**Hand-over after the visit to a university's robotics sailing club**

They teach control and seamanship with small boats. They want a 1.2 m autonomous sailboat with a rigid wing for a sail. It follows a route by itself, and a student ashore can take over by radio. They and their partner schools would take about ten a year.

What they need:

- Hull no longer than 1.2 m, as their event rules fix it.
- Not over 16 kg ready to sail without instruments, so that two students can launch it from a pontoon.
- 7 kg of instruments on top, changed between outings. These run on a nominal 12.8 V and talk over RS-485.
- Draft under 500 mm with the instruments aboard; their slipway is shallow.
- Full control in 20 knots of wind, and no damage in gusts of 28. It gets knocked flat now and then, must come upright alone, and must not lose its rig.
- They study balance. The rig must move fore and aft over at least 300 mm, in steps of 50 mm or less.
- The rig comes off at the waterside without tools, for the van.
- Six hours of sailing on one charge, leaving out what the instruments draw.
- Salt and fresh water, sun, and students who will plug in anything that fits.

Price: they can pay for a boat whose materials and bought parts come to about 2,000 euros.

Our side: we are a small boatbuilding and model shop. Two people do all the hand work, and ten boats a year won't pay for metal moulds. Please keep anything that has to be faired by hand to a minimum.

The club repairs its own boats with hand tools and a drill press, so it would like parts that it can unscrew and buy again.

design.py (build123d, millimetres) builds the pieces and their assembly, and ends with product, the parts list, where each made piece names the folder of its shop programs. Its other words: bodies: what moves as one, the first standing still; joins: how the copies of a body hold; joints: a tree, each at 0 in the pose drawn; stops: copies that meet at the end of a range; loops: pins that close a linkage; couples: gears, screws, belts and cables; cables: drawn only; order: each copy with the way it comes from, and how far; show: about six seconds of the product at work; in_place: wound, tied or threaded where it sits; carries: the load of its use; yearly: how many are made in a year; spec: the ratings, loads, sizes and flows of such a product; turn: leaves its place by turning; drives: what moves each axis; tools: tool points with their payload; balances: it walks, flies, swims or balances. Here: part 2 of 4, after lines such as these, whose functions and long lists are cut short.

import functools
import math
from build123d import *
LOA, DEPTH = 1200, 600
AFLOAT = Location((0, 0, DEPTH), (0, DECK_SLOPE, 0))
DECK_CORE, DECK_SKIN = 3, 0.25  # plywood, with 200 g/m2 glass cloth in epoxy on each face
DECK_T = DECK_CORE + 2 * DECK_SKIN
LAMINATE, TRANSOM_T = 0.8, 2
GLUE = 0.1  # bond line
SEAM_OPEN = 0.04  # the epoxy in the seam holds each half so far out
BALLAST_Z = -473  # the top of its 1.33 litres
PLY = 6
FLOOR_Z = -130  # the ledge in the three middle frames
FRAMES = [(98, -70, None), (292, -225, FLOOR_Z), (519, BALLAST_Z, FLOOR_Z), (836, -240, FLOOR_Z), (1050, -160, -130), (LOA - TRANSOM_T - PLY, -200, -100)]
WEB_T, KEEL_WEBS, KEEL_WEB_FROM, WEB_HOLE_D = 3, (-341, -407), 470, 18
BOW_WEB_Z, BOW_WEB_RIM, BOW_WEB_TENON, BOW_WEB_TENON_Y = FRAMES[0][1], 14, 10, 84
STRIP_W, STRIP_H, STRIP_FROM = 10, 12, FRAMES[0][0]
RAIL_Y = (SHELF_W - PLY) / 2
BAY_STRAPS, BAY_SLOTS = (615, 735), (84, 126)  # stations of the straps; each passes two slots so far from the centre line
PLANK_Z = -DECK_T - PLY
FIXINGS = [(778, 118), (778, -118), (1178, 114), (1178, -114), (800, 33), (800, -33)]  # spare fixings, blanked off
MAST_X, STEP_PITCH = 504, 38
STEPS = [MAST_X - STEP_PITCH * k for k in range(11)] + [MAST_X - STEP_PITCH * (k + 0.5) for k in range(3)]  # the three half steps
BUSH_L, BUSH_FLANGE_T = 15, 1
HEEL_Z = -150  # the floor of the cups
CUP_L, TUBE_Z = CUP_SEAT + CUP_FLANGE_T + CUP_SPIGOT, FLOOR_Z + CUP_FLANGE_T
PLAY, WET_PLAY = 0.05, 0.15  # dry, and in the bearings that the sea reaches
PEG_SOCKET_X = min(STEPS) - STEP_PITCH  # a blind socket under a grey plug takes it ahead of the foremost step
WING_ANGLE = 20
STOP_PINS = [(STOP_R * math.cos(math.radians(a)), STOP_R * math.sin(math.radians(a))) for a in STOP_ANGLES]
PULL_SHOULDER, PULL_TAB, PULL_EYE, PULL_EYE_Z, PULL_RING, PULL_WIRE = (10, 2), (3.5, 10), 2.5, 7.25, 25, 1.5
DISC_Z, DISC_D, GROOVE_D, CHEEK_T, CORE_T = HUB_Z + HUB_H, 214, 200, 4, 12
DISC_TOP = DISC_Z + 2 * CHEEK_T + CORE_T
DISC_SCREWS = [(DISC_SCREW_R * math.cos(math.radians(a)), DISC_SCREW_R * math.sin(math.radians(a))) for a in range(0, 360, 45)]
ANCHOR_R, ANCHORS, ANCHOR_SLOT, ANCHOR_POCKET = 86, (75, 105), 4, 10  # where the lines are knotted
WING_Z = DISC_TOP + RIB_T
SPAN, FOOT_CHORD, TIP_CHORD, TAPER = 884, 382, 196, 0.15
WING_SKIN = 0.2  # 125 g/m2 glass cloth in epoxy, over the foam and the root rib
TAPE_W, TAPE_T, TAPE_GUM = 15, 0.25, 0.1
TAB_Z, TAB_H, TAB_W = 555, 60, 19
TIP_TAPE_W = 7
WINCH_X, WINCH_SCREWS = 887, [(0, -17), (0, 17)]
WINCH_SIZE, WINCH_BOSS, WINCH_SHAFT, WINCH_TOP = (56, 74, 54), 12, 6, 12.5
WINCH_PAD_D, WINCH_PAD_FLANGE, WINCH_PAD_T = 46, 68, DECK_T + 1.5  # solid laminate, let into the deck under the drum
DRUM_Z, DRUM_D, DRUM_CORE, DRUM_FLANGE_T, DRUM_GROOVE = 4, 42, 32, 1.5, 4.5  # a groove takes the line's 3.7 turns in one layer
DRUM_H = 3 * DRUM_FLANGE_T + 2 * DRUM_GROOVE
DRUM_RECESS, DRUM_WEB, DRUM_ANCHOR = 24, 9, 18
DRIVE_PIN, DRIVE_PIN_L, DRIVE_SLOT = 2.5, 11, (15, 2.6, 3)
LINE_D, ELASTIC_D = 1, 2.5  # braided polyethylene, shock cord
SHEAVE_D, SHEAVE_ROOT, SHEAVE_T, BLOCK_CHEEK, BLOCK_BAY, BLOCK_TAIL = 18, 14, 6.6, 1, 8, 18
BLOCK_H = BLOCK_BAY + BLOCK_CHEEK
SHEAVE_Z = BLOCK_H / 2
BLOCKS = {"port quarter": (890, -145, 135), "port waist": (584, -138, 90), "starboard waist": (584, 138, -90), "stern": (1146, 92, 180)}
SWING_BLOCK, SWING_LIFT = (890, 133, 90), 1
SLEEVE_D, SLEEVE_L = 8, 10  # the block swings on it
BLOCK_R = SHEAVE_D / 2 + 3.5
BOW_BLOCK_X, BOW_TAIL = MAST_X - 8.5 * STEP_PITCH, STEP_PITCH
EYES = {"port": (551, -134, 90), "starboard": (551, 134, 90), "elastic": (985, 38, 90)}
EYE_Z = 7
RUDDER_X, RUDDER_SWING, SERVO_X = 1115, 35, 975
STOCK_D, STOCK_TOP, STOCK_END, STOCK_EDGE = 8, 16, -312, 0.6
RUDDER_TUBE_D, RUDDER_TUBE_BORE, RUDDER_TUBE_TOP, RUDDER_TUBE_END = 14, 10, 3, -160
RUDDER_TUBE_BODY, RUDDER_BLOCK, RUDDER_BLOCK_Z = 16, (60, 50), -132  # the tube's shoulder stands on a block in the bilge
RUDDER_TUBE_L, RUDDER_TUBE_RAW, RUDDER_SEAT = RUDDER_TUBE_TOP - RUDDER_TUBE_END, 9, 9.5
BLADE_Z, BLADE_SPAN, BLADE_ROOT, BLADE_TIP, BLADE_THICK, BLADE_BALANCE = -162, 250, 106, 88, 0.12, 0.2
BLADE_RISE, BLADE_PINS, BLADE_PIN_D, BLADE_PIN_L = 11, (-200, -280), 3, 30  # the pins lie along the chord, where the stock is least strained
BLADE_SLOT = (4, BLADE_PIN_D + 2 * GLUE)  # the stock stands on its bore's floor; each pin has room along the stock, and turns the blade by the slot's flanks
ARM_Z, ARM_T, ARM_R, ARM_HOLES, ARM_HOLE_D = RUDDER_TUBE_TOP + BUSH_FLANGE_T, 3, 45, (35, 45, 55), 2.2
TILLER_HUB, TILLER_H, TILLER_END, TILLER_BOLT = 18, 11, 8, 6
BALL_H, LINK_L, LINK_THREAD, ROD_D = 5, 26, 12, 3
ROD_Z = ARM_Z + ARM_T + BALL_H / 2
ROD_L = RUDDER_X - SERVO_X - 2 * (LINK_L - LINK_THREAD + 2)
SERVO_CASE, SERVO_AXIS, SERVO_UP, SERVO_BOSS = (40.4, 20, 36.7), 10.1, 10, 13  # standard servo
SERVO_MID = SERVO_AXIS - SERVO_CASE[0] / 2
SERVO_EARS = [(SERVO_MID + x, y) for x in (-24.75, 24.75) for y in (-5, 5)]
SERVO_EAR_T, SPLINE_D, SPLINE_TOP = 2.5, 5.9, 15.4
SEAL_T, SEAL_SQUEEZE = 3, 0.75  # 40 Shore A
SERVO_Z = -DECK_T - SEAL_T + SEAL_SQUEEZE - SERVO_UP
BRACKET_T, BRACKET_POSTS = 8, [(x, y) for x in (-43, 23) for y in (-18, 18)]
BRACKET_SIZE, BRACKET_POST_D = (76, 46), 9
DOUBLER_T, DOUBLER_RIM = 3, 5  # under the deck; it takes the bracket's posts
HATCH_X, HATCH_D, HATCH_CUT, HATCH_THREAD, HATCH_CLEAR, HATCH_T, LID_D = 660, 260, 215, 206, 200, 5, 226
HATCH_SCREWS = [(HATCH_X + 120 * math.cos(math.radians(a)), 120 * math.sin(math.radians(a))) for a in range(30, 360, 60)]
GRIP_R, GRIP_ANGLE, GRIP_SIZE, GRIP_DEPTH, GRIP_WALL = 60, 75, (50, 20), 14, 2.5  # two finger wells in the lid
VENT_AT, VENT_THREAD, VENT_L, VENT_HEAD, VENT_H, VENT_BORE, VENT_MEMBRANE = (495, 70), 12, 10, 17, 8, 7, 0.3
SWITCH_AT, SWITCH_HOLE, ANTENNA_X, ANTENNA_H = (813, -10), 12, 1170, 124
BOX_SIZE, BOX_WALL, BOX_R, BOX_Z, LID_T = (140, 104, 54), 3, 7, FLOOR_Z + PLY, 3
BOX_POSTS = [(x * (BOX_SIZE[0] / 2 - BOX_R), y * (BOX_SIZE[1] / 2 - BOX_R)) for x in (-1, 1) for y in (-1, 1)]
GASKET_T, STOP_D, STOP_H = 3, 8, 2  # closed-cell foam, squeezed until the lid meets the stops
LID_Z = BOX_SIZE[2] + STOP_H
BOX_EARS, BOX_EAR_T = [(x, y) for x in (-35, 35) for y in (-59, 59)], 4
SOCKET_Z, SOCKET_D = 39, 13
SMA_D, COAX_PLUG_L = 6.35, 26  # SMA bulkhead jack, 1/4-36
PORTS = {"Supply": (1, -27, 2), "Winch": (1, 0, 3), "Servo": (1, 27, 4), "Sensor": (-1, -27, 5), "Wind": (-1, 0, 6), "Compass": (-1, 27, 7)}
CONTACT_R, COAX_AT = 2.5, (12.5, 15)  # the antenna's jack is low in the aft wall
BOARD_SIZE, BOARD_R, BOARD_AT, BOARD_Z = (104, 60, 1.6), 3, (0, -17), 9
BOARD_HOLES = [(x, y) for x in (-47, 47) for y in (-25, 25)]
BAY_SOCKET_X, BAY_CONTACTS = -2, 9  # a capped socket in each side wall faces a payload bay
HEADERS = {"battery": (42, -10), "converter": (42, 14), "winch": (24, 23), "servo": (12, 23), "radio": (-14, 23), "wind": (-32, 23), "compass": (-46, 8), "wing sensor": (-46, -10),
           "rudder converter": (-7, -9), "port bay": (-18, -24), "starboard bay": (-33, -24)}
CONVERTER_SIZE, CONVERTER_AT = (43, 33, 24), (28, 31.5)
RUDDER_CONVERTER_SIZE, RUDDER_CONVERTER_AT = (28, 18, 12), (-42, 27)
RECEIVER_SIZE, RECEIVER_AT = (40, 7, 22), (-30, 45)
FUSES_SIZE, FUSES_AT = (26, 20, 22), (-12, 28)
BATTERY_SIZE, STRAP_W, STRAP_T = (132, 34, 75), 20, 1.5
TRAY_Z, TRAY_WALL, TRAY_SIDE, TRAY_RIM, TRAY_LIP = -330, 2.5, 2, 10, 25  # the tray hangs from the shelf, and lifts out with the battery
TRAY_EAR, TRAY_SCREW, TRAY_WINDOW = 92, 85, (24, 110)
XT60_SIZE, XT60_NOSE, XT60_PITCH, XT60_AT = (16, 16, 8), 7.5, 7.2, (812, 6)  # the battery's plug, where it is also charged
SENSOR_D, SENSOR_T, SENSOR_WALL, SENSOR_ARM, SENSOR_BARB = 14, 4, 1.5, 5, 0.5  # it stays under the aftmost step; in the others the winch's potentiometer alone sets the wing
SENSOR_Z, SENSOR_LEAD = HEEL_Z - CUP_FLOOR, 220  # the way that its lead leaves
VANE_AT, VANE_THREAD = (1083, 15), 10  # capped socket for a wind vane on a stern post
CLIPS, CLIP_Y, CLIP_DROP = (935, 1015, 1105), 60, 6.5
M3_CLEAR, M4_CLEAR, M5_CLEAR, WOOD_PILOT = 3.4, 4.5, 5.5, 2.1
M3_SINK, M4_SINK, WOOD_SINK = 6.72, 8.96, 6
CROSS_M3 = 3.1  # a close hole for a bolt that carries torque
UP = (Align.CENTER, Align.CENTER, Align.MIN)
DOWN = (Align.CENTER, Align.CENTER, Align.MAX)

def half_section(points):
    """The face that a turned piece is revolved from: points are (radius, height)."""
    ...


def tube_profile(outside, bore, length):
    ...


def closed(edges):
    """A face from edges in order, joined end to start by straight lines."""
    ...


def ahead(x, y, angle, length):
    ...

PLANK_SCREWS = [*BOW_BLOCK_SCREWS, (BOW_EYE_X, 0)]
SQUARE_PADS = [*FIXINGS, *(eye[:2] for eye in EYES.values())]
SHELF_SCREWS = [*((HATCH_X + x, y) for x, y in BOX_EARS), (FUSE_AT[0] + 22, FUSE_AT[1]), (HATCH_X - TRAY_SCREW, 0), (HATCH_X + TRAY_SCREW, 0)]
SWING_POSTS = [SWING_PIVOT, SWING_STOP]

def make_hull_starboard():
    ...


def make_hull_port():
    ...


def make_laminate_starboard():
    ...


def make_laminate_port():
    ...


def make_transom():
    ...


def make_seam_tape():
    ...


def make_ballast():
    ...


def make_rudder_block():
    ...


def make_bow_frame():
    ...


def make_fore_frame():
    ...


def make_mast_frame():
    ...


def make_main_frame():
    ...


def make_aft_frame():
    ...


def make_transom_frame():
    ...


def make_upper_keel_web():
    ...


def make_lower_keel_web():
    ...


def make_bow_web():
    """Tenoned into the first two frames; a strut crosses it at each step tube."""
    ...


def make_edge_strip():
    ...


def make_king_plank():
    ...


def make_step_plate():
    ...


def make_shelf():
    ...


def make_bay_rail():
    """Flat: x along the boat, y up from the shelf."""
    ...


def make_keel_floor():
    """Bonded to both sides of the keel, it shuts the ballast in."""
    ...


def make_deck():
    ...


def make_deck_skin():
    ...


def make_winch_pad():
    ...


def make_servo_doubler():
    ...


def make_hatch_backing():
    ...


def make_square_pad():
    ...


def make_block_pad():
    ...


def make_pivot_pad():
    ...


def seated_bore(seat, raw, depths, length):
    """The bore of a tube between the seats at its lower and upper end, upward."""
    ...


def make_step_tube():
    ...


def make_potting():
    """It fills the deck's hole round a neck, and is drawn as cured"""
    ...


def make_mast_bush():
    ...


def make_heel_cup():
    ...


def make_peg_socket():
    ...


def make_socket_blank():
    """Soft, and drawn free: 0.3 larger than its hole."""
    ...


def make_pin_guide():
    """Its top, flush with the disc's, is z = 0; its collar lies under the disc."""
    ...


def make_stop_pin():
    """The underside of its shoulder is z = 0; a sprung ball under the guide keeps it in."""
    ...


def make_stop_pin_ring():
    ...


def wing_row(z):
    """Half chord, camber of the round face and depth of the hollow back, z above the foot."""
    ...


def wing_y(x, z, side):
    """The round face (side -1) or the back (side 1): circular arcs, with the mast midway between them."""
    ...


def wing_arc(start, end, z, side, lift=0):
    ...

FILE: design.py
def edge_wrap(end, low, high, width, gap, count):
    """Tape folded round the fore (end -1) or aft (end 1) edge."""
    sections = []
    for z in (low + (high - low) * k / count for k in range(count + 1)):
        half, out = wing_row(z)[0], gap + TAPE_T
        root, fold, rim = end * (half - width), end * (half + gap), end * (half + out)
        sections.append(closed([wing_arc(root, rim, z, -1, out), wing_arc(rim, root, z, 1, out), wing_arc(root, fold, z, 1, gap), wing_arc(fold, root, z, -1, gap)]))
    with BuildPart() as tape:
        loft(sections)
    return tape.part


def make_edge_tape(end):
    return edge_wrap(end, 0, SPAN, TAPE_W, GLUE + WING_SKIN + TAPE_GUM, 10)


def make_tip_tape(side):
    """Along the tip's seam, between the edge tapes, on the round face (side -1) or the back (side 1)."""
    gap, sections = GLUE + WING_SKIN + TAPE_GUM, []
    for z in (SPAN - TIP_TAPE_W, SPAN):
        half = wing_row(z)[0] - TAPE_W - TAPE_GUM
        sections.append(closed([wing_arc(-half, half, z, side, gap + TAPE_T), wing_arc(half, -half, z, side, gap)]))
    with BuildPart() as tape:
        loft(sections)
    return tape.part


def make_telltale_tab(end):
    return edge_wrap(end, TAB_Z - TAB_H / 2, TAB_Z + TAB_H / 2, TAB_W, GLUE + WING_SKIN + 2 * TAPE_GUM + TAPE_T, 2)


# ======== Winch and deck gear
DRUM_GROOVES = [(z, z + DRUM_GROOVE) for z in (DRUM_FLANGE_T, 2 * DRUM_FLANGE_T + DRUM_GROOVE)]


def make_drum():
    with BuildPart() as drum:
        Cylinder(DRUM_D / 2, DRUM_H, align=UP)
        for low, high in DRUM_GROOVES:
            revolve(half_section([(DRUM_CORE / 2, low), (DRUM_D, low), (DRUM_D, high), (DRUM_CORE / 2, high)]), Axis.Z, mode=Mode.SUBTRACT)
        with Locations((0, 0, DRUM_H)):
            CounterBoreHole(WINCH_SHAFT / 2, DRUM_RECESS / 2, DRUM_H - DRUM_WEB)
        with BuildSketch():
            SlotOverall(*DRIVE_SLOT[:2])
        extrude(amount=DRIVE_SLOT[2], mode=Mode.SUBTRACT)
        with Locations((0, DRUM_ANCHOR)):
            Hole(1)  # both lines are knotted through here
    return drum.part


def make_winch():
    """Its mounting face is z = 0, with the output on the z axis."""
    wide, long, high = WINCH_SIZE
    with BuildPart() as winch:
        with BuildSketch():
            with Locations((0, 12)):
                RectangleRounded(wide, long, 12)
        extrude(amount=-20)  # gear case
        with Locations((0, 31, -20)):
            Cylinder(14, high - 20, align=DOWN)  # motor
        with Locations((0, -5, -20)):
            Box(44, 36, 24, align=DOWN)  # potentiometer and driver
        Cylinder(WINCH_BOSS / 2, WINCH_PAD_T + 0.5, align=UP)
        with Locations((0, 0, WINCH_PAD_T + 0.5)):
            Hole(WINCH_SHAFT / 2, 18)
        with Locations(*WINCH_SCREWS):
            Hole(1.5, 9)  # M3
    return winch.part


def make_winch_output():
    with BuildPart() as shaft:
        with Locations((0, 0, WINCH_TOP)):
            Cylinder((WINCH_SHAFT - PLAY) / 2, WINCH_TOP + 17, align=DOWN)
        chamfer(shaft.edges().group_by(Axis.Z)[-1], 0.4)
        with Locations((0, 0, DRUM_Z + DRIVE_SLOT[2] - DRIVE_PIN / 2)):
            Cylinder(DRIVE_PIN / 2, DRIVE_PIN_L, rotation=(0, 90, 0))
        with Locations((0, 0, WINCH_TOP)):
            Hole(1.5, 5.3)  # M3
    return shaft.part


def make_v_ring():
    """Stretched on the shaft; its lip is drawn free, and presses on the winch's boss."""
    r = WINCH_SHAFT / 2 - 0.15
    with BuildPart() as ring:
        revolve(half_section([(r, 1.4), (4.8, 0), (5.2, 0.9), (4, 1.8), (4.9, 2), (4.4, 3.7), (r, 3.7)]), Axis.Z)
    return ring.part


def block_frame(tail, bays, bore=4.3):
    with BuildPart() as block:
        for k in range(bays + 1):
            with BuildSketch(Plane.XY.offset(k * BLOCK_BAY)):
                Circle(BLOCK_R)
                with Locations((tail / 2, 0)):
                    SlotCenterToCenter(tail, max(11, bore + 4))
            extrude(amount=BLOCK_CHEEK)
        with BuildSketch():
            Circle(3.5)  # axle
            with Locations((tail, 0)):
                Circle(bore / 2 + 1.8)  # tail post
            with Locations((-SHEAVE_D / 2 - 2.3, 0)):
                Circle(0.8)  # keeps the line in
        extrude(amount=bays * BLOCK_BAY + BLOCK_CHEEK)
        Hole(2.15)
        with Locations((tail, 0)):
            Hole(bore / 2)
    return block.part


def make_block():
    return block_frame(BLOCK_TAIL, 1)


def make_swing_block():
    return block_frame(BLOCK_TAIL, 1, SLEEVE_D + 0.2)


def make_double_block():
    return block_frame(BOW_TAIL, 2)


def make_sheave():
    with BuildPart() as sheave:
        Cylinder(SHEAVE_D / 2, SHEAVE_T)
        Torus(SHEAVE_ROOT / 2 + 2.6, 2.6, mode=Mode.SUBTRACT)
        Hole(3.55)
    return sheave.part


def eye_bolt(length):
    with BuildPart() as eye:
        Cylinder(4.5, 1.5, align=UP)
        Cylinder(2, length, align=DOWN)  # M4
        with Locations((0, 0, EYE_Z)):
            Torus(5, 1.3, rotation=(90, 0, 0))
    return eye.part


# ======== Steering
def foil(chord, z):
    """NACA four-digit section about the stock, with a blunt tail."""
    def half(s):
        return 5 * BLADE_THICK * chord * (0.2969 * math.sqrt(s) - 0.126 * s - 0.3516 * s**2 + 0.2843 * s**3 - 0.1015 * s**4) + 0.4 * s

    shares = [(k / 10) ** 2 for k in range(11)]
    side = [((s - BLADE_BALANCE) * chord, half(s), z) for s in shares]
    points = [(x, -y, z) for x, y, z in side[:0:-1]] + side
    return Face(Wire([Edge.make_spline(points, parameters=list(range(21))), Edge.make_line(points[-1], points[0])]))


def make_rudder_blade():
    rise = BLADE_ROOT * math.tan(math.radians(BLADE_RISE))
    with BuildPart() as blade:
        loft([foil(BLADE_ROOT, rise), foil(BLADE_TIP, -BLADE_SPAN)])
        with BuildSketch(Plane.XZ):
            Polygon((-BLADE_ROOT, 0), (10, 0), (10 + BLADE_ROOT, rise), (10 + BLADE_ROOT, 2 * rise), (-BLADE_ROOT, 2 * rise), align=None)
        extrude(amount=20, both=True, mode=Mode.SUBTRACT)  # follows the hull's bottom
        Cylinder(STOCK_D / 2, BLADE_Z - STOCK_END, align=DOWN, mode=Mode.SUBTRACT)
        with BuildSketch(Plane.YZ.offset(BLADE_PIN_L / 2 + GLUE)):
            with Locations(*[(0, z - BLADE_Z) for z in BLADE_PINS]):
                SlotOverall(*BLADE_SLOT, rotation=90)
        extrude(amount=-2 * BLADE_PIN_L, mode=Mode.SUBTRACT)  # open at the leading edge, and filled with epoxy
    return blade.part


STOCK_R, STOCK_CROSS = (STOCK_D - WET_PLAY) / 2, ARM_Z + TILLER_BOLT
TILLER_BORE = 2 * STOCK_R + PLAY


def make_rudder_stock():
    with BuildPart() as stock:
        with Locations((0, 0, STOCK_END)):
            Cylinder(STOCK_R, STOCK_TOP - STOCK_END, align=UP)
        chamfer(stock.edges().filter_by(GeomType.CIRCLE), STOCK_EDGE)
        with Locations(*[Plane.YZ * Location((0, z, 0)) for z in BLADE_PINS]):
            Hole(BLADE_PIN_D / 2)
        with Locations(Plane.YZ * Location((0, STOCK_CROSS, 0))):
            Hole(CROSS_M3 / 2)
    return stock.part


RUDDER_NECKS = (RUDDER_BLOCK_Z - RUDDER_TUBE_END, RUDDER_SEAT)  # lengths of the lower and the upper one


def make_rudder_tube():
    low, high = RUDDER_NECKS[0], RUDDER_TUBE_L - RUDDER_NECKS[1]
    with BuildPart() as tube:
        bore = seated_bore(RUDDER_TUBE_BORE, RUDDER_TUBE_RAW, (RUDDER_SEAT, RUDDER_SEAT), RUDDER_TUBE_L)
        revolve(half_section([*tube_profile(RUDDER_TUBE_D, RUDDER_TUBE_BORE, RUDDER_TUBE_L), *bore]), Axis.Z)
        with BuildSketch(Plane.XY.offset(low)):
            Circle(RUDDER_TUBE_BODY / 2)
            Circle(RUDDER_TUBE_RAW / 2, mode=Mode.SUBTRACT)
        extrude(amount=high - low)
    return tube.part


def lever_outline(hub):
    """A lever to port: a square hub and a tapered arm."""
    h, tip = hub / 2, -ARM_HOLES[-1] - TILLER_END / 2
    with BuildSketch() as outline:
        Polygon((h, h), (-h, h), (-h, -h), (-TILLER_END / 2, tip), (TILLER_END / 2, tip), (h, -h), align=None)
        fillet(outline.vertices().filter_by(lambda v: abs(v.Y + h) > 1), 3)
    return outline.sketch


def make_tiller():
    with BuildPart() as tiller:
        extrude(lever_outline(TILLER_HUB), TILLER_H, dir=(0, 0, 1))
        with Locations((0, -TILLER_HUB / 2, ARM_T)):
            Box(TILLER_HUB + 2, 60, TILLER_H, align=(Align.CENTER, Align.MAX, Align.MIN), mode=Mode.SUBTRACT)
        with Locations((0, 0, TILLER_H)):
            CounterSinkHole(TILLER_BORE / 2, STOCK_D / 2 + 0.4, counter_sink_angle=90)
        with Locations(*[(0, -r) for r in ARM_HOLES]):
            Hole(ARM_HOLE_D / 2)
        with Locations(Plane.YZ * Location((0, TILLER_BOLT, 0))):
            Hole(CROSS_M3 / 2)
        with Locations(Plane.XZ * Location((0, TILLER_BOLT, 0))):
            Cylinder(2, TILLER_HUB, align=DOWN, mode=Mode.SUBTRACT)  # M4; a set screw takes up the bolt's play
    return tiller.part


def make_pushrod():
    with BuildPart() as rod:
        Cylinder(ROD_D / 2, ROD_L, rotation=(0, 90, 0))  # M3 at both ends
        chamfer(rod.edges().filter_by(GeomType.CIRCLE), 0.3)
    return rod.part


def make_link_socket():
    with BuildPart() as link:
        Cylinder(5, 3.6)
        revolve(Face(Wire.make_polygon([(3, 0, 0), (3, 1.7, 0), (6, 1.7, 0), (9, 2.4, 0), (LINK_L, 2.4, 0), (LINK_L, 0, 0)])), Axis.X)
        with Locations((LINK_L - 9, 0, 0)):
            Box(16, 8, 4.8)  # grip
        Sphere(3.05, mode=Mode.SUBTRACT)
        with Locations(Plane.YZ.offset(LINK_L)):
            Hole(ROD_D / 2, LINK_THREAD)  # M3
    return link.part


def make_link_ball():
    with BuildPart() as ball:
        Sphere(3)
        Box(8, 8, BALL_H, mode=Mode.INTERSECT)
        Hole(1.05)
    return ball.part


def make_servo():
    """The underside of its ears is z = 0, with the output on the z axis."""
    long, wide, high = SERVO_CASE
    with BuildPart() as case:
        with Locations((SERVO_MID, 0, SERVO_UP)):
            Box(long, wide, high, align=DOWN)
        fillet(case.edges().filter_by(Axis.Z), 1)
        with BuildSketch():
            with Locations((SERVO_MID, 0)):
                RectangleRounded(55, wide, 1.6)
            with Locations(*SERVO_EARS):
                Circle(2.1, mode=Mode.SUBTRACT)
        extrude(amount=SERVO_EAR_T)
        with Locations((0, 0, SERVO_UP)):
            Cylinder(SERVO_BOSS / 2, 1.6, align=UP)
        with Locations((0, 0, SERVO_UP + 1.6)):
            Hole(SPLINE_D / 2 + PLAY, 6)
    return case.part


def make_servo_output():
    with BuildPart() as output:
        with Locations((0, 0, SPLINE_TOP)):
            Cylinder(SPLINE_D / 2, SPLINE_TOP - SERVO_UP + 4.4, align=DOWN)
            with PolarLocations(SPLINE_D / 2, 25):
                Box(0.6, 0.3, 3.3, align=DOWN, mode=Mode.SUBTRACT)  # 25-tooth spline
            Hole(1.5, 7)  # M3
    return output.part


def make_servo_arm():
    seat = SERVO_Z + SPLINE_TOP - ARM_Z
    with BuildPart() as arm:
        extrude(lever_outline(12), ARM_T, dir=(0, 0, 1))
        Cylinder(5.5, 3.3 - seat, align=DOWN)
        with Locations((0, 0, seat)):
            Cylinder(SPLINE_D / 2, 4, align=DOWN, mode=Mode.SUBTRACT)
        Hole(1.6)
        with Locations(*[(0, -r) for r in ARM_HOLES]):
            Hole(ARM_HOLE_D / 2)
    return arm.part


def make_servo_bracket():
    """Its ledge, which carries the servo's ears, is z = 0. It is open to starboard: the servo slides in, with its lead below."""
    high = -DECK_T - SERVO_Z
    with BuildPart() as bracket:
        with BuildSketch():
            with Locations((SERVO_MID, 0)):
                RectangleRounded(*BRACKET_SIZE, 5)
            with Locations((SERVO_MID, -SERVO_CASE[1] / 2 - 0.3)):
                Rectangle(SERVO_CASE[0] + 0.8, BRACKET_SIZE[1], align=(Align.CENTER, Align.MIN), mode=Mode.SUBTRACT)
        extrude(amount=-BRACKET_T)
        chamfer(bracket.edges().filter_by(Axis.Z).group_by(Axis.Y)[-1].filter_by(lambda e: abs(e.center().X - SERVO_MID) < SERVO_CASE[0] / 2 + 1), 1)
        with Locations(*BRACKET_POSTS):
            Cylinder(BRACKET_POST_D / 2, high, align=UP)
        chamfer(bracket.edges().group_by(Axis.Z)[-1], 0.6)
        with Locations(*[(x, y, high) for x, y in BRACKET_POSTS]):
            Hole(2, 8.5)  # for M3 inserts
        with Locations(*SERVO_EARS):
            Hole(2, BRACKET_T)
    return bracket.part


def washer(outside, bore, thickness):
    with BuildPart() as ring:
        Cylinder(outside / 2, thickness, align=UP)
        Hole(bore / 2)
    return ring.part


def make_servo_seal():
    return washer(20, SERVO_BOSS + 0.2, SEAL_T)


def flanged_bush(bore, outside, length, flange):
    r, low = outside / 2, BUSH_FLANGE_T - length
    with BuildPart() as bush:
        revolve(half_section([(bore / 2, low), (r - 0.45, low), (r, low + 0.8), (r, 0), (flange / 2, 0), (flange / 2, BUSH_FLANGE_T), (bore / 2 + 0.3, BUSH_FLANGE_T), (bore / 2, BUSH_FLANGE_T - 0.3)]), Axis.Z)
    return bush.part


# ======== Hatch
def make_hatch_ring():
    r, spigot, thread = HATCH_D / 2, HATCH_CUT / 2 - 0.5, HATCH_THREAD / 2
    with BuildPart() as ring:
        revolve(half_section([(thread, HATCH_T), (r - 4, HATCH_T), (r, 2), (r, 0), (spigot, 0), (spigot, -13), (spigot - 1, -14), (HATCH_CLEAR / 2, -14), (HATCH_CLEAR / 2, -12), (thread, -12)]), Axis.Z)
        with Locations(*[(x - HATCH_X, y, HATCH_T) for x, y in HATCH_SCREWS]):
            CounterSinkHole(M3_CLEAR / 2, WOOD_SINK / 2, counter_sink_angle=90)
    return ring.part


LID_SEAL_R, LID_SEAL_CORD, LID_SEAL_GROOVE = 107.5, 3, 2.5  # 40 Shore A, greased: 6.5 N m seats the lid, or 55 N in each finger well


def make_hatch_lid():
    r, thread, groove = LID_D / 2, HATCH_THREAD / 2, (LID_SEAL_R - 2, LID_SEAL_R + 2)
    top = [(0, 4.5), (r - 3, 4.5), (r, 2), (r, 0)]
    seal = [(groove[1], 0), (groove[1], LID_SEAL_GROOVE), (groove[0], LID_SEAL_GROOVE), (groove[0], 0)]
    with BuildPart() as lid:
        revolve(half_section([*top, *seal, (thread, 0), (thread, -13), (thread - 1, -14), (thread - 12, -14), (thread - 12, 1), (0, 1)]), Axis.Z)
        for wall, mode in ((GRIP_WALL, Mode.ADD), (0, Mode.SUBTRACT)):
            with BuildSketch(Plane.XY.offset(top[0][1])):
                with PolarLocations(GRIP_R, 2, start_angle=GRIP_ANGLE):
                    SlotOverall(*(size + 2 * wall for size in GRIP_SIZE))
            extrude(amount=-GRIP_DEPTH - wall, mode=mode)  # finger wells
    return lid.part


def make_vent():
    """Its sealing face is z = 0. Air passes the windows in its cap and the porous membrane over its bore; water doesn't."""
    with BuildPart() as vent:
        with BuildSketch():
            RegularPolygon(VENT_HEAD / 2, 6, major_radius=False)
        extrude(amount=VENT_H / 2)
        Cylinder(VENT_HEAD / 2 - 0.5, VENT_H, align=UP)
        chamfer(vent.edges().group_by(Axis.Z)[-1], 0.8)
        Cylinder(VENT_THREAD / 2, VENT_L, align=DOWN)  # M12 x 1
        with Locations((0, 0, VENT_H - 1.5)):
            Cylinder(VENT_BORE / 2, VENT_H + VENT_L, align=DOWN, mode=Mode.SUBTRACT)
            for turn in (0, 90):
                Box(VENT_HEAD, 4, 2, rotation=(0, 0, turn), align=DOWN, mode=Mode.SUBTRACT)
        with Locations((0, 0, VENT_H / 2)):
            Cylinder(VENT_BORE / 2, VENT_MEMBRANE, align=DOWN)
    return vent.part


def o_ring(radius, cord):
    with BuildPart() as ring:
        Torus(radius, cord / 2)
    return ring.part

# ======== Electrics
def box_outline():
    """The rim of the box: its wall and corner posts."""
    long, wide, _ = BOX_SIZE
    with BuildSketch() as rim:
        RectangleRounded(long, wide, BOX_R)
        with BuildSketch(mode=Mode.SUBTRACT) as room:
            Rectangle(long - 2 * BOX_WALL, wide - 2 * BOX_WALL)
            with Locations(*BOX_POSTS):
                Rectangle(2 * BOX_R, 2 * BOX_R, mode=Mode.SUBTRACT)
            fillet(room.vertices(), 2)
    return rim.sketch


def make_box():
    long, wide, high = BOX_SIZE
    bosses = [(BOARD_AT[0] + x, BOARD_AT[1] + y) for x, y in BOARD_HOLES]
    with BuildPart() as box:
        extrude(box_outline(), high)
        with BuildSketch():
            RectangleRounded(long, wide, BOX_R)
        extrude(amount=BOX_WALL)
        with BuildSketch():
            for x, y in BOX_EARS:
                with Locations((x, y - math.copysign(1, y))):
                    RectangleRounded(16, 16, 3)
        extrude(amount=BOX_EAR_T)
        with Locations(*BOX_EARS):
            Hole(M4_CLEAR / 2)
        with Locations(*bosses):
            Cylinder(4, BOARD_Z, align=UP)
        with Locations(*[(x, y, BOARD_Z) for x, y in bosses]):
            Hole(2, 7)  # for M3 inserts
        with Locations(*[(x, y, LID_Z) for x, y in BOX_POSTS]):
            Cylinder(STOP_D / 2, STOP_H, align=DOWN)
            Hole(2, 9)
        with Locations(*[(end * long / 2, y, SOCKET_Z) for end, y, _ in PORTS.values()]):
            Cylinder(SOCKET_D / 2 + 0.15, 4 * BOX_WALL, rotation=(0, 90, 0), mode=Mode.SUBTRACT)
        with Locations(*[(BAY_SOCKET_X, side * wide / 2, SOCKET_Z) for side in (-1, 1)]):
            Cylinder(SOCKET_D / 2 + 0.15, 4 * BOX_WALL, rotation=(90, 0, 0), mode=Mode.SUBTRACT)
        with Locations((long / 2, *COAX_AT)):
            Cylinder(SMA_D / 2 + 0.15, 4 * BOX_WALL, rotation=(0, 90, 0), mode=Mode.SUBTRACT)
    return box.part


def make_box_gasket():
    with BuildPart() as gasket:
        extrude(box_outline(), GASKET_T)
        with Locations(*BOX_POSTS):
            Hole(STOP_D / 2 + 0.1)
    return gasket.part


def make_box_lid():
    with BuildPart() as lid:
        with BuildSketch():
            RectangleRounded(*BOX_SIZE[:2], BOX_R)
        extrude(amount=LID_T)
        with Locations(*BOX_POSTS):
            Hole(M3_CLEAR / 2)
    return lid.part


def make_controller_board():
    with BuildPart() as board:
        with BuildSketch():
            RectangleRounded(*BOARD_SIZE[:2], BOARD_R)
            with Locations(*BOARD_HOLES):
                Circle(1.6, mode=Mode.SUBTRACT)
        extrude(amount=BOARD_SIZE[2])
    return board.part


def unit_case(size, edge=2):
    with BuildPart() as case:
        Box(*size, align=UP)
        fillet(case.edges().filter_by(Axis.Z), edge)
        chamfer(case.edges().group_by(Axis.Z)[-1], edge / 3)
    return case.part


def make_converter():
    with BuildPart() as converter:
        add(unit_case(CONVERTER_SIZE))
        with Locations((0, 0, CONVERTER_SIZE[2])):
            with GridLocations(0, 4.5, 1, 6):
                Box(CONVERTER_SIZE[0] + 2, 2.5, 8, align=DOWN, mode=Mode.SUBTRACT)  # cooling fins
    return converter.part


def make_battery_tray():
    """The battery stands on z = 0; the ears lie on the shelf."""
    long, wide, high = BATTERY_SIZE
    end, mouth, top, room = long / 2 + 0.5, BOX_SIZE[0] / 2 + 1, BOX_Z - TRAY_Z, wide + 1
    inner = [(end, 0), (end, high), (mouth, top - 2 * PLY), (mouth, top + BOX_EAR_T)]
    outer = [(TRAY_EAR, top + BOX_EAR_T), (TRAY_EAR, top), (mouth + 2 * TRAY_WALL - 1, top), (mouth + TRAY_WALL, top - 2 * PLY), (end + TRAY_WALL, high), (end + TRAY_WALL, -TRAY_WALL)]
    both = lambda half: [*half, *((-x, z) for x, z in half[::-1])]
    with BuildPart() as tray:
        with BuildSketch(Plane.XZ):
            Polygon(*both(outer[::-1]), align=None)
        extrude(amount=room / 2 + TRAY_SIDE, both=True)
        with BuildSketch(Plane.XZ):
            Polygon(*both(inner), align=None)
        extrude(amount=room / 2, both=True, mode=Mode.SUBTRACT)
        with BuildSketch(Plane.XZ):
            Polygon(*both([(end - TRAY_RIM, TRAY_LIP), (end - TRAY_RIM, high), (mouth - TRAY_RIM, top - 2 * PLY), (mouth, top - 1), (mouth, top + BOX_EAR_T)]), align=None)
        extrude(amount=room, both=True, mode=Mode.SUBTRACT)  # leaves a lip and a rim on each side
        with Locations(*[(0, side * (wide / 2 + 3), -TRAY_WALL) for side in (-1, 1)]):
            Box(STRAP_W + 2, 6, TRAY_LIP + TRAY_WALL, align=UP, mode=Mode.SUBTRACT)  # the strap passes here
        with BuildSketch(Plane.YZ):
            with Locations((0, (high + top) / 2 - PLY)):
                RectangleRounded(*TRAY_WINDOW, 6)  # for the battery's lead and plug
        extrude(amount=long, both=True, mode=Mode.SUBTRACT)
        with Locations((-TRAY_SCREW, 0), (TRAY_SCREW, 0)):
            Hole(M4_CLEAR / 2)
    return tray.part


def strap(wide, low, high):
    """Drawn tight round a section across the boat."""
    with BuildPart() as loop:
        with BuildSketch(Plane.YZ):
            with Locations((0, (low + high) / 2)):
                RectangleRounded(wide + 2 * STRAP_T, high - low + 2 * STRAP_T, STRAP_T)
                Rectangle(wide, high - low, mode=Mode.SUBTRACT)
        extrude(amount=STRAP_W / 2, both=True)
    return loop.part


def make_battery_strap():
    return strap(BATTERY_SIZE[1], -TRAY_WALL, BATTERY_SIZE[2])  # 230 round, which leaves 120 to pull and close


def make_payload_strap():
    return strap(BAY_SLOTS[1] - BAY_SLOTS[0] - STRAP_T - 4, 0, PLY)  # on the empty bay; its spare length isn't drawn


def make_fuse_holder():
    with BuildPart() as holder:
        add(unit_case((30, 14, 28)))
        with Locations((17, 0, 0)):
            Box(22, 12, BOX_EAR_T, align=UP)
        with Locations((22, 0)):
            Hole(M4_CLEAR / 2)
    return holder.part


def make_compass():
    with BuildPart() as puck:
        Cylinder(25, 14, align=DOWN)
        fillet(puck.edges().group_by(Axis.Z)[0], 3)
    return puck.part


def make_cable_clip():
    with BuildPart() as clip:
        Box(14, 18, 2, align=DOWN)
        Box(8, 14, 12, align=DOWN)
        with Locations((0, 0, -CLIP_DROP)):
            Cylinder(4, 20, rotation=(0, 90, 0), mode=Mode.SUBTRACT)
        with Locations((0, 0, -9)):
            Box(20, 2, 6, align=DOWN, mode=Mode.SUBTRACT)
    return clip.part


def contacts(count):
    """Places and diameter: thick ones carry 13 A, thin ones 5 A."""
    return [(*ahead(0, 0, (k + 0.5) * 360 / count, CONTACT_R), 4) for k in range(count)], 1.6 if count < 4 else 1


def socket(count):
    """Keyed panel socket; the wall's outer face is z = 0."""
    r, (places, d) = SOCKET_D / 2, contacts(count)
    with BuildPart() as shell:
        revolve(half_section([(0, -12), (r - 2, -12), (r - 2, -9), (r, -9), (r, 0), (9.5, 0), (9.5, 2.5), (r, 2.5), (r, 11), (4.6, 11), (4.6, 4), (0, 4)]), Axis.Z)
        with Locations((4.4, 0, 4)):
            Box(1.6, 1.4, 7, align=UP)  # key
        with Locations(*places):
            Cylinder(d / 2, 5.5, align=UP)
    return shell.part


def plug(count):
    """Its gland seals on one round jacket of 4 to 6.5 mm."""
    r, (places, d) = SOCKET_D / 2, contacts(count)
    with BuildPart() as shell:
        revolve(half_section([(0, 4.5), (4.5, 4.5), (4.5, 11), (r, 11), (r, 4), (9.4, 4), (9.4, 17), (7.5, 18), (7.5, 32), (8.2, 32), (8.2, 41), (5, 46), (0, 46)]), Axis.Z)
        with Locations((4, 0, 4)):
            Box(1.2, 1.6, 7, align=UP, mode=Mode.SUBTRACT)  # keyway
        with Locations(*places):
            Cylinder(d / 2, 6.5, align=UP, mode=Mode.SUBTRACT)
    return shell.part


def make_bay_cap():
    """On its socket, whose wall is z = 0."""
    r = SOCKET_D / 2
    with BuildPart() as cap:
        revolve(half_section([(0, 11), (r, 11), (r, 4), (8.5, 4), (8.5, 13), (7.5, 14), (0, 14)]), Axis.Z)  # M13 x 1
    return cap.part


def make_vane_socket():
    with BuildPart() as shell:
        revolve(half_section([(0, -15), (3, -15), (3, -12), (VANE_THREAD / 2, -12), (VANE_THREAD / 2, 0), (6.5, 0), (6.5, 3), (4, 3), (4, -4), (0, -4)]), Axis.Z)  # M10 x 0.75 outside, M8 x 1 inside
    return shell.part


def make_vane_cap():
    with BuildPart() as cap:
        revolve(half_section([(0, -5), (3.6, -5), (4, -4.6), (4, 0), (5.5, 0), (5.5, 2), (5, 2.5), (0, 2.5)]), Axis.Z)  # M8 x 1
        with Locations((0, 0, 2.5)):
            Box(12, 1.2, 1.2, align=DOWN, mode=Mode.SUBTRACT)
    return cap.part


def make_coax_plug():
    """On its socket, whose wall is z = 0."""
    with BuildPart() as plug:
        with BuildSketch(Plane.XY.offset(7)):
            RegularPolygon(4, 6, major_radius=False)
        extrude(amount=8)
        with Locations((0, 0, COAX_PLUG_L)):
            Cylinder(2.3, 12, align=DOWN)
        Cylinder(SMA_D / 2, 13, align=UP, mode=Mode.SUBTRACT)
    return plug.part


def xt60_shell(inset, start, end):
    """Keyed by two cut corners; it lies along y, and its mating face is y = 0."""
    wide, _, high = XT60_SIZE
    with BuildPart() as shell:
        with BuildSketch(Plane.XZ.offset(-start)) as section:
            Rectangle(wide - 2 * inset, high - 2 * inset)
            chamfer(section.vertices().group_by(Axis.X)[-1], 2)
        extrude(amount=start - end)
    return shell.part


def make_battery_socket():
    with BuildPart() as socket:
        add(xt60_shell(0, -XT60_SIZE[1], 0))
        add(xt60_shell(1, -XT60_NOSE, 0), mode=Mode.SUBTRACT)
        with Locations(*[(side * XT60_PITCH / 2, -XT60_NOSE / 2 - 1, 0) for side in (-1, 1)]):
            Cylinder(1.75, XT60_NOSE, rotation=(90, 0, 0))  # contacts
    return socket.part


def make_battery_plug():
    with BuildPart() as plug:
        add(xt60_shell(0, 0, XT60_SIZE[1] - XT60_NOSE))
        add(xt60_shell(1, -XT60_NOSE, 0))
        with Locations(*[(side * XT60_PITCH / 2, -XT60_NOSE / 2, 0) for side in (-1, 1)]):
            Cylinder(1.75, XT60_NOSE, rotation=(90, 0, 0), mode=Mode.SUBTRACT)
    return plug.part


def make_switch():
    """Hangs under the deck; its shoulder is z = 0."""
    with BuildPart() as body:
        Cylinder(12, 26, align=DOWN)
        Cylinder(SWITCH_HOLE / 2, 14, align=UP)  # M12 x 0.75
        with Locations((0, 0, 14)):
            Hole(3.05, 20)
        with Locations((0, -6, -26), (0, 6, -26)):
            Box(6.3, 0.8, 8, align=DOWN)  # terminals
    return body.part


def make_switch_spindle():
    with BuildPart() as spindle:
        with Locations((0, 0, -6)):
            Cylinder(3, 39, align=UP)
        with Locations((0, 3, 22)):
            Box(6, 3, 12, align=UP, mode=Mode.SUBTRACT)  # flat
    return spindle.part


def make_switch_boot():
    with BuildPart() as boot:
        with BuildSketch():
            RegularPolygon(8.5, 6, major_radius=False)
        extrude(amount=6)
        revolve(half_section([(0, 0), (8.5, 0), (8.5, 15.5), (7, 17.5), (0, 17.5)]), Axis.Z)
        Cylinder(SWITCH_HOLE / 2, 12, align=UP, mode=Mode.SUBTRACT)  # M12 x 0.75
        Hole(3.03)
    return boot.part


def make_switch_knob():
    with BuildPart() as knob:
        Cylinder(7.5, 15, align=UP)
        chamfer(knob.edges().group_by(Axis.Z)[-1], 1)
        with PolarLocations(8, 10):
            Cylinder(1.2, 40, mode=Mode.SUBTRACT)  # flutes
        with BuildSketch():
            Circle(2.98)  # tight on the 6 mm spindle
            with Locations((0, 3)):
                Rectangle(6, 3, mode=Mode.SUBTRACT)
        extrude(amount=11, mode=Mode.SUBTRACT)
    return knob.part


def sma_jack():
    with BuildPart() as base:
        revolve(half_section([(0, -14), (2, -14), (2, -9), (SMA_D / 2, -9), (SMA_D / 2, 0), (10, 0), (10, 2), (6, 6), (SMA_D / 2, 6), (SMA_D / 2, 12), (0, 12)]), Axis.Z)
    return base.part


def make_antenna():
    with BuildPart() as whip:
        with Locations((0, 0, 6)):
            Cylinder(5, ANTENNA_H - 6, align=UP)
        fillet(whip.edges().group_by(Axis.Z)[-1], 1.5)
        Cylinder(SMA_D / 2, 13, align=UP, mode=Mode.SUBTRACT)
    return whip.part


# ======== Standard fasteners
def shank(d, top, length):
    return [(d / 2, top), (d / 2, -length + 0.12 * d), (0.38 * d, -length), (0, -length)]


@functools.cache
def pan_screw(d, length):
    head, high = {2: (4, 1.6), 3: (5.6, 2.4), 4: (8, 3.1), 5: (9.5, 3.7)}[d]
    with BuildPart() as screw:
        revolve(half_section([(0, high), (0.3 * head, high), (head / 2, 0.45 * high), (head / 2, 0), *shank(d, 0, length)]), Axis.Z)
        with Locations((0, 0, high)):
            for turn in (0, 90):
                Box(0.55 * head, 0.1 * head, 0.5 * high, rotation=(0, 0, turn), align=DOWN, mode=Mode.SUBTRACT)
    return screw.part


def with_socket(profile, top, across, deep):
    with BuildPart() as screw:
        revolve(half_section(profile), Axis.Z)
        with BuildSketch(Plane.XY.offset(top)):
            RegularPolygon(across / 2, 6, major_radius=False)
        extrude(amount=-deep, mode=Mode.SUBTRACT)
    return screw.part


@functools.cache
def sunk_screw(d, length):
    return with_socket([(0, 0), (1.12 * d, 0), *shank(d, -0.62 * d, length)], 0, d / 2 + 0.5, 0.44 * d)


def cap_screw(d, length):
    r = 0.75 * d + 0.5
    return with_socket([(0, d), (r - 0.3, d), (r, d - 0.3), (r, 0), *shank(d, 0, length)], d, d / 2 + 1, 0.55 * d)


def set_screw(d, length):
    return with_socket([(0, 0), *shank(d, 0, length)], 0, d / 2, 0.4 * d)


@functools.cache
def make_wood_screw():
    with BuildPart() as screw:
        revolve(half_section([(0, 0), (WOOD_SINK / 2, 0), (1.5, -1.5), (1.5, -12.4), (0.1, -16), (0, -16)]), Axis.Z)
        for turn in (0, 90):
            Box(3.2, 0.6, 1, rotation=(0, 0, turn), align=DOWN, mode=Mode.SUBTRACT)
    return screw.part


def nut(d, across, high, collar=0):
    with BuildPart() as hexagon:
        with BuildSketch():
            RegularPolygon(across / 2, 6, major_radius=False)
        extrude(amount=high)
        if collar:
            Cylinder(0.46 * across, high + collar, align=UP)  # holds the nylon ring
        Hole(d / 2)
    return hexagon.part


def dowel(d, length):
    with BuildPart() as pin:
        Cylinder(d / 2, length, align=UP)
        chamfer(pin.edges().filter_by(GeomType.CIRCLE), min(0.1 * d, 0.07 * length))
    return pin.part


def insert(d):
    with BuildPart() as sleeve:
        Cylinder((d + 1) / 2, 6, align=DOWN)
        Hole(d / 2)
    return sleeve.part


# ======== Places
def at(x, y, z, turn=0):
    return AFLOAT * Location((x, y, z), (0, 0, turn))


def facing(place, direction, across=None):
    """At that place, with the piece's z along the direction."""
    return place * Plane((0, 0, 0), x_dir=across, z_dir=direction).location


def frame_at(x):
    return AFLOAT * Plane.YZ.offset(x).location


RIG = at(MAST_X, 0, 0, -WING_ANGLE)
WING = RIG * Pos(0, 0, WING_Z)
BOX = at(HATCH_X, 0, BOX_Z)
BOARD = BOX * Pos(*BOARD_AT, BOARD_Z)
SERVO = at(SERVO_X, 0, SERVO_Z)
SOCKETS = {name: facing(BOX * Pos(end * BOX_SIZE[0] / 2, y, SOCKET_Z), (end, 0, 0), (0, 0, 1)) for name, (end, y, _) in PORTS.items()}
BAY_SOCKETS = [facing(BOX * Pos(BAY_SOCKET_X, side * BOX_SIZE[1] / 2, SOCKET_Z), (0, side, 0), (0, 0, 1)) for side in (-1, 1)]
COAX = facing(BOX * Pos(BOX_SIZE[0] / 2, *COAX_AT), (1, 0, 0), (0, 1, 0))
XT60_Z = BOX_Z + XT60_SIZE[2] / 2
LINKS = [at(SERVO_X, -ARM_R, ROD_Z), at(RUDDER_X, -ARM_R, ROD_Z, 180)]
BEHIND_WALL = Pos(0, 0, -BOX_WALL) * Rot(180, 0, 0)


def spot(x, y, z, place=AFLOAT):
    return list((place * Pos(x, y, z)).position)


def way(x, y, z, place=AFLOAT):
    return list((place * Pos(x, y, z)).position - place.position)


# ======== Cables and lines
def lead(d, finish, corners, place=AFLOAT, body="hull"):
    """A cable along straight runs, bent at the corners."""
    corners = [Vector(c) for c in corners]
    runs = [b - a for a, b in zip(corners, corners[1:])]
    points = [(corners[0], runs[0])]
    for k, (before, after) in enumerate(zip(runs, runs[1:])):
        room = min(before.length * (0.49 if k else 0.95), after.length * (0.49 if k < len(runs) - 2 else 0.95))
        cut = min(6 * d * math.tan(math.radians(before.get_angle(after)) / 2) + 1, room)
        points += [(corners[k + 1] - before.normalized() * cut, before), (corners[k + 1] + after.normalized() * cut, after)]
    points.append((corners[-1], runs[-1]))
    return {"d": d, "finish": finish, "through": [[body, spot(*p, place), way(*t.normalized(), place)] for p, t in points]}


def reeved(wheels, sense, first, last):
    """Points of a cord round wheels (x, y, z, radius), all turning one way, from the heading first to the heading last."""
    headings = [first]
    for a, b in zip(wheels, wheels[1:]):
        gap = Vector(b[0] - a[0], b[1] - a[1])
        headings.append(math.degrees(math.atan2(gap.Y, gap.X) - math.asin(sense * (b[3] - a[3]) / gap.length)))
    points = []
    for (x, y, z, r), start, end in zip(wheels, headings, [*headings[1:], last]):
        wrap = (sense * (end - start)) % 360 if r else 0
        steps = math.ceil(wrap / 45)
        for heading in (start + sense * wrap * k / max(steps, 1) for k in range(steps + 1)):
            points.append(["hull", spot(*ahead(x, y, heading - sense * 90, r), z), way(*ahead(0, 0, heading, 1), 0)])
    return points


def control_line(sense, quarter, waist, level, anchor, finish):
    """From its knot in the drum's groove, round three blocks and the disc, to its knot there."""
    r, groove_z = SHEAVE_ROOT / 2 + LINE_D / 2 + GLUE, DISC_Z + CHEEK_T + CORE_T / 2
    drum_r, drum_z = (DRUM_CORE + LINE_D) / 2 + GLUE, DRUM_Z + sum(DRUM_GROOVES[level]) / 2
    wheels = [(WINCH_X, 0, drum_z, drum_r), (*quarter, r), (*waist[:2], SHEAVE_Z, r)]
    wheels += [(BOW_BLOCK_X, 0, SHEAVE_Z + level * BLOCK_BAY, r), (MAST_X, 0, groove_z, (GROOVE_D + LINE_D) / 2 + GLUE)]
    through = [["drum", spot(WINCH_X, drum_r, drum_z), way(-sense, 0, 0)], *reeved(wheels, sense, 90 + sense * 120, anchor - WING_ANGLE + sense * 86)]
    knot = [(*ahead(0, 0, anchor, GROOVE_D / 2 - 5), groove_z), (*ahead(0, 0, anchor, ANCHOR_R), groove_z), (*ahead(0, 0, anchor, ANCHOR_R), DISC_TOP + 1)]
    return {"d": LINE_D, "finish": finish, "through": through + lead(LINE_D, "", knot, RIG, "wing")["through"]}


def elastic():
    x, y, _ = SWING_BLOCK
    top, eye = SWING_LIFT + BLOCK_H + 9, EYES["elastic"]
    start = lead(ELASTIC_D, "", [(x, y, 3), (x, y, top), (x + 12, y - 1.5, top)], body="swing block")["through"]
    wheels = [(x + 12, y - 1.5, top, 0), (*BLOCKS["stern"][:2], SHEAVE_Z, (SHEAVE_ROOT + ELASTIC_D) / 2 + GLUE), (*eye[:2], EYE_Z, 0)]
    return {"d": ELASTIC_D, "finish": "white rubber", "through": start + reeved(wheels, -1, 0, 0)[1:]}


def telltale(end):
    half = wing_row(TAB_Z)[0]
    x = end * (half - 4)
    face = lambda along, off: (along, wing_y(along, TAB_Z, -1) - off, TAB_Z)
    corners = [face(x, 1), face(x + 22, 3), face(x + 48, 4)] if end < 0 else [face(x, 1), (x + 25, face(x, 1)[1], TAB_Z), (x + 55, face(x, 1)[1], TAB_Z - 4)]
    return lead(2, "#e8dc9a fabric", corners, WING, "wing")


def lanyard():
    """Ties the rings of the two stop pins together, so that the one that is drawn hangs on the other."""
    (x, y), high = STOP_PINS[0], DISC_TOP + PULL_EYE_Z + (PULL_RING - PULL_WIRE) / 2
    side = [(x - PULL_RING / 2, y, high), (x - 19, y + 8, high), (x - 19, y + 16, DISC_TOP + 1), (x - 19, y + 40, DISC_TOP + 1)]
    return lead(LINE_D, "white fabric", [*side, *((-x, y, z) for x, y, z in side[::-1])], RIG, "wing")


def header(name, z):
    return BOARD_AT[0] + HEADERS[name][0], BOARD_AT[1] + HEADERS[name][1], z


def from_header(name, high, *rest):
    return [header(name, BOARD_Z + BOARD_SIZE[2]), header(name, high), *rest]


PLUG_Z, PLUG_AFT, PLUG_FORE, PIN_END = BOX_Z + SOCKET_Z, HATCH_X + BOX_SIZE[0] / 2 + 46, HATCH_X - BOX_SIZE[0] / 2 - 46, BOX_SIZE[0] / 2 - 12
BATTERY_TOP, BAY_PIN_END = TRAY_Z + BATTERY_SIZE[2], BOX_SIZE[1] / 2 - 12
CONVERTER_TOP, RUDDER_CONVERTER_TOP, RECEIVER_TOP, FUSES_TOP = (BOX_WALL + size[2] for size in (CONVERTER_SIZE, RUDDER_CONVERTER_SIZE, RECEIVER_SIZE, FUSES_SIZE))
PORT_Y = {name: y for name, (_, y, _) in PORTS.items()}
SWITCH_END, COAX_Z, SENSOR_LEAD_Z = -DECK_T - 34, BOX_Z + COAX_AT[1], SENSOR_Z - SENSOR_T / 2 + 0.1
PLUS_X, MINUS_X = XT60_AT[0] - XT60_PITCH / 2, XT60_AT[0] + XT60_PITCH / 2
PLUG_TAIL, SOCKET_TAIL = XT60_AT[1] + XT60_SIZE[1] - XT60_NOSE, XT60_AT[1] - XT60_SIZE[1]
SUPPLY_SPLIT = PLUG_AFT + 18
RED, BLACK, GREY = "red plastic", "black plastic", "grey plastic"


# ======== Words of the product
def copies(piece, first, last=None):
    return [f"{piece}-{k}" for k in (range(first, last + 1) if last else range(1, first + 1))]


def made(piece, material, finish, **more):
    return {piece: {"folder": piece.lower().replace(" ", "_"), "material": material, "finish": finish, **more}}


def unit(name, material, finish, grams, *threads, **more):
    return {"bought": name, "material": material, "finish": finish, "grams": grams, **({"threads": list(threads)} if threads else {}), **more}


def cloth(weight, what, finish, grams):
    """Cloth and resin are bought; the maker lays them up by hand."""
    return unit(f"glass cloth {weight} g/m2 and epoxy resin, {what}", "glass fibre", finish, grams)


def connector(name, count):
    rating = f"SP13, {count} pins, {13 if count < 4 else 5} A, IP68"
    return {f"{name} socket": unit(f"keyed panel socket {rating}", "PA6", BLACK, 6, thread(True, SOCKET_D, 1, 0, -9), thread(True, SOCKET_D, 1, 2.5, 11)),
            f"{name} plug": unit(f"keyed cable plug {rating}", "PA6", "blue plastic", 12, thread(False, SOCKET_D, 1, 4, 11))}


def standard(name):
    return {"bought": name, "material": "stainless steel 316", "finish": "stainless steel"}


def thread(male, d, pitch, start, end):
    start, end = ([0, 0, p] if isinstance(p, (int, float)) else list(p) for p in (start, end))
    return {"male": male, "d": d, "pitch": pitch, "from": start, "to": end}


def put(names, direction=(0, 0, 1), travel=40, place=AFLOAT):
    return {"put": [names] if isinstance(names, str) else names, "from": way(*direction, place), "travel": travel}


def thread_in(names, *moves):
    return {"put": [names] if isinstance(names, str) else names, "path": [way(*move) for move in moves]}


def group(name, first, *steps):
    return {"group": name, "steps": [{"put": [first] if isinstance(first, str) else first}, *steps]}


def joined(how, pieces, *others):
    return [[a, b, how] for a in ([pieces] if isinstance(pieces, str) else pieces) for b in others]


def hinge(name, moves, x, y, z, on="hull", **more):
    return {"name": name, "type": "hinge", "on": on, "moves": moves, "at": spot(x, y, z), "axis": way(0, 0, 1), **more}


BELOW, AFT, FORE, PORT, STARBOARD = (0, 0, -1), (1, 0, 0), (-1, 0, 0), (0, -1, 0), (0, 1, 0)
HULL_RED, DECK_GREY, WING_GREEN, WOOD = "#6a0c12 paint", "#c2c4c2 paint", "#98c8ba paint", "plywood"
RESIN, RED_RESIN, PAD_GREEN, GREY_LAMINATE = "#dfe3cf plastic", "#6a0c12 plastic", "#a9b98a plastic", "#c2c4c2 plastic"
HALVES, FRAME_COPIES = ["Hull starboard-1", "Hull port-1"], ["Bow frame-1", "Fore frame-1", "Mast frame-1", "Main frame-1", "Aft frame-1", "Transom frame-1"]
LAMINATES, WING_SKINS, UNDER_DECK = ["Laminate starboard-1", "Laminate port-1"], ["Wing skin round-1", "Wing skin back-1"], "Deck under skin-1"
PADS = copies("Square pad", len(SQUARE_PADS) + len(SHELF_SCREWS) + len(PLANK_SCREWS))
DECK_PADS = [*PADS[:len(SQUARE_PADS)], *copies("Block pad", 4), *copies("Pivot pad", 2)]
SHELF_PADS, PLANK_PADS = PADS[len(SQUARE_PADS):-len(PLANK_SCREWS)], PADS[-len(PLANK_SCREWS):]
TUBES, CUPS, BUSHES = (copies(piece, len(STEPS)) for piece in ("Step tube", "Heel cup", "Mast bush"))
NECKS, POTTINGS = [*TUBES, "Peg socket-1"], copies("Potting", len(STEPS) + 1)
KEEL_WEB_COPIES, TIP_TAPES = ["Upper keel web-1", "Lower keel web-1"], ["Tip tape round-1", "Tip tape back-1"]
DISC_WOOD_SCREWS = copies("Wood screw", len(HATCH_SCREWS) + 1, len(HATCH_SCREWS) + len(DISC_SCREWS))
AFT_PORTS, FORE_PORTS = ([name for name, port in PORTS.items() if port[0] == end] for end in (1, -1))
WINCH = "sail winch servo 6 V, stall 2 N m at 12 A, 4 turns, spur gears, ball bearings, potentiometer"
SERVO_UNIT = "waterproof hobby servo standard 60 g, digital, metal gears, 180 deg, 2 N m, 6 V 2.6 A"
BLOCK, BOW_BLOCK, LINK = "cheek block, 18 mm sheave", "double cheek block, 18 mm sheaves", "ball link M3, nylon, 6 mm ball"
SWIVEL_BLOCK, SMA_JACK = "pivoting cheek block, 18 mm sheave", "SMA bulkhead jack with sealing foot, IP68"
PULL_PIN = "detent pin 6 x 30 with ring, stainless, 17 kN double shear"
SWITCH = "sealed rotary switch M12, on-off with detents, 24 V 16 A"
# Sheaves: copy, place, height, body that carries it
SHEAVES = {
    "port quarter sheave": ("Sheave-1", BLOCKS["port quarter"], SHEAVE_Z, "hull"),
    "port waist sheave": ("Sheave-2", BLOCKS["port waist"], SHEAVE_Z, "hull"),
    "starboard waist sheave": ("Sheave-3", BLOCKS["starboard waist"], SHEAVE_Z, "hull"),
    "stern sheave": ("Sheave-4", BLOCKS["stern"], SHEAVE_Z, "hull"),
    "starboard quarter sheave": ("Swing sheave-1", SWING_BLOCK, SWING_LIFT + SHEAVE_Z, "swing block"),
    "lower bow sheave": ("Bow sheave-1", (BOW_BLOCK_X, 0), SHEAVE_Z, "hull"),
    "upper bow sheave": ("Bow sheave-2", (BOW_BLOCK_X, 0), SHEAVE_Z + BLOCK_BAY, "hull"),
}

if __name__ == "__main__":
    strip, tube, cup, square_pad, block_pad, pivot_pad = make_edge_strip(), make_step_tube(), make_heel_cup(), make_square_pad(), make_block_pad(), make_pivot_pad()
    block, sheave, eye, rail, payload_strap = make_block(), make_sheave(), eye_bolt(12), make_bay_rail(), make_payload_strap()
    mast_bush, potting, rudder_bush, m3_insert = make_mast_bush(), make_potting(), flanged_bush(STOCK_D, RUDDER_TUBE_BORE, 10, 15), insert(3)
    pin_guide, stop_pin, stop_pin_ring, bay_socket, bay_cap = make_pin_guide(), make_stop_pin(), make_stop_pin_ring(), socket(BAY_CONTACTS), make_bay_cap()
    link_socket, link_ball, socket_nut, clip = make_link_socket(), make_link_ball(), nut(SOCKET_D, 17, 4), make_cable_clip()
    assembly = Compound(children=[
        at(0, SEAM_OPEN, 0) * make_hull_starboard(),  # Hull starboard-1
        at(0, -SEAM_OPEN, 0) * make_hull_port(),  # Hull port-1
        AFLOAT * make_laminate_starboard(),  # Laminate starboard-1
        AFLOAT * make_laminate_port(),  # Laminate port-1
        frame_at(LOA - TRANSOM_T) * make_transom(),  # Transom-1
        AFLOAT * make_seam_tape(),  # Seam tape-1
        at(0, 0, BALLAST_Z) * make_keel_floor(),  # Keel floor-1
        AFLOAT * make_ballast(),  # Ballast-1
        frame_at(FRAMES[0][0]) * make_bow_frame(),  # Bow frame-1
        frame_at(FRAMES[1][0]) * make_fore_frame(),  # Fore frame-1
        frame_at(FRAMES[2][0]) * make_mast_frame(),  # Mast frame-1
        frame_at(FRAMES[3][0]) * make_main_frame(),  # Main frame-1
        frame_at(FRAMES[4][0]) * make_aft_frame(),  # Aft frame-1
        frame_at(FRAMES[5][0]) * make_transom_frame(),  # Transom frame-1
        at(0, 0, KEEL_WEBS[0]) * make_upper_keel_web(),  # Upper keel web-1
        at(0, 0, KEEL_WEBS[1]) * make_lower_keel_web(),  # Lower keel web-1
        at(0, 0, BOW_WEB_Z) * make_bow_web(),  # Bow web-1
        at(0, 0, -DECK_T - STRIP_H) * strip,  # Edge strip-1
        at(0, 0, -DECK_T) * Rot(180, 0, 0) * strip,  # Edge strip-2
        at(0, 0, PLANK_Z) * make_king_plank(),  # King plank-1
        at(0, 0, FLOOR_Z - PLY) * make_step_plate(),  # Step plate-1
        at(0, 0, FLOOR_Z) * make_shelf(),  # Shelf-1
        *[at(0, side * RAIL_Y, BOX_Z) * Rot(90, 0, 0) * rail for side in (-1, 1)],  # Bay rail
        *[at(x, side * sum(BAY_SLOTS) / 2, FLOOR_Z) * payload_strap for x in BAY_STRAPS for side in (-1, 1)],  # Payload strap
        *[at(x, 0, TUBE_Z) * tube for x in STEPS],  # Step tube
        *[at(x, 0, HEEL_Z) * cup for x in STEPS],  # Heel cup
        *[at(x, 0, 0) * mast_bush for x in STEPS],  # Mast bush
        at(PEG_SOCKET_X, 0, 0) * make_peg_socket(),  # Peg socket-1
        at(PEG_SOCKET_X, 0, 0) * make_socket_blank(),  # Socket blank-1
        *[at(x, 0, -DECK_T) * potting for x in (*STEPS, PEG_SOCKET_X)],  # Potting
        AFLOAT * make_rudder_block(),  # Rudder block-1
        at(RUDDER_X, 0, RUDDER_TUBE_END) * make_rudder_tube(),  # Rudder tube-1
        at(0, 0, -DECK_SKIN) * make_deck(),  # Deck-1
        AFLOAT * make_deck_skin(),  # Deck skin-1
        at(0, 0, DECK_SKIN - DECK_T) * make_deck_skin(),  # Deck under skin-1
        at(WINCH_X, 0, 0) * make_winch_pad(),  # Winch pad-1
        at(SERVO_X, 0, -DECK_T - DOUBLER_T) * make_servo_doubler(),  # Servo doubler-1
        at(HATCH_X, 0, -DECK_T) * make_hatch_backing(),  # Hatch backing-1
        *[at(x, y, -DECK_T) * square_pad for x, y in SQUARE_PADS],  # Square pad
        *[at(x, y, FLOOR_Z) * square_pad for x, y in SHELF_SCREWS],  # Square pad
        *[at(x, y, PLANK_Z) * square_pad for x, y in PLANK_SCREWS],  # Square pad
        *[at(x, y, -DECK_T, a) * block_pad for x, y, a in BLOCKS.values()],  # Block pad

        *[at(x, y, -DECK_T) * pivot_pad for x, y in SWING_POSTS],  # Pivot pad
        at(HATCH_X, 0, 0) * make_hatch_ring(),  # Hatch ring-1
        at(HATCH_X, 0, HATCH_T) * make_hatch_lid(),  # Hatch lid-1
        at(HATCH_X, 0, HATCH_T + LID_SEAL_GROOVE / 2) * o_ring(LID_SEAL_R, LID_SEAL_CORD),  # Hatch O ring-1
        at(*VENT_AT, 0) * make_vent(),  # Vent-1
        at(*VENT_AT, -DECK_T - 3) * nut(VENT_THREAD, 15, 3),  # Vent nut-1
        *[at(x, y, HATCH_T) * make_wood_screw() for x, y in HATCH_SCREWS],  # Wood screw
        *[at(x, y, 0) * washer(12, 4.3, 1) for x, y in FIXINGS],  # Fixing washer
        *[at(x, y, 1) * pan_screw(4, 12) for x, y in FIXINGS],  # Fixing screw
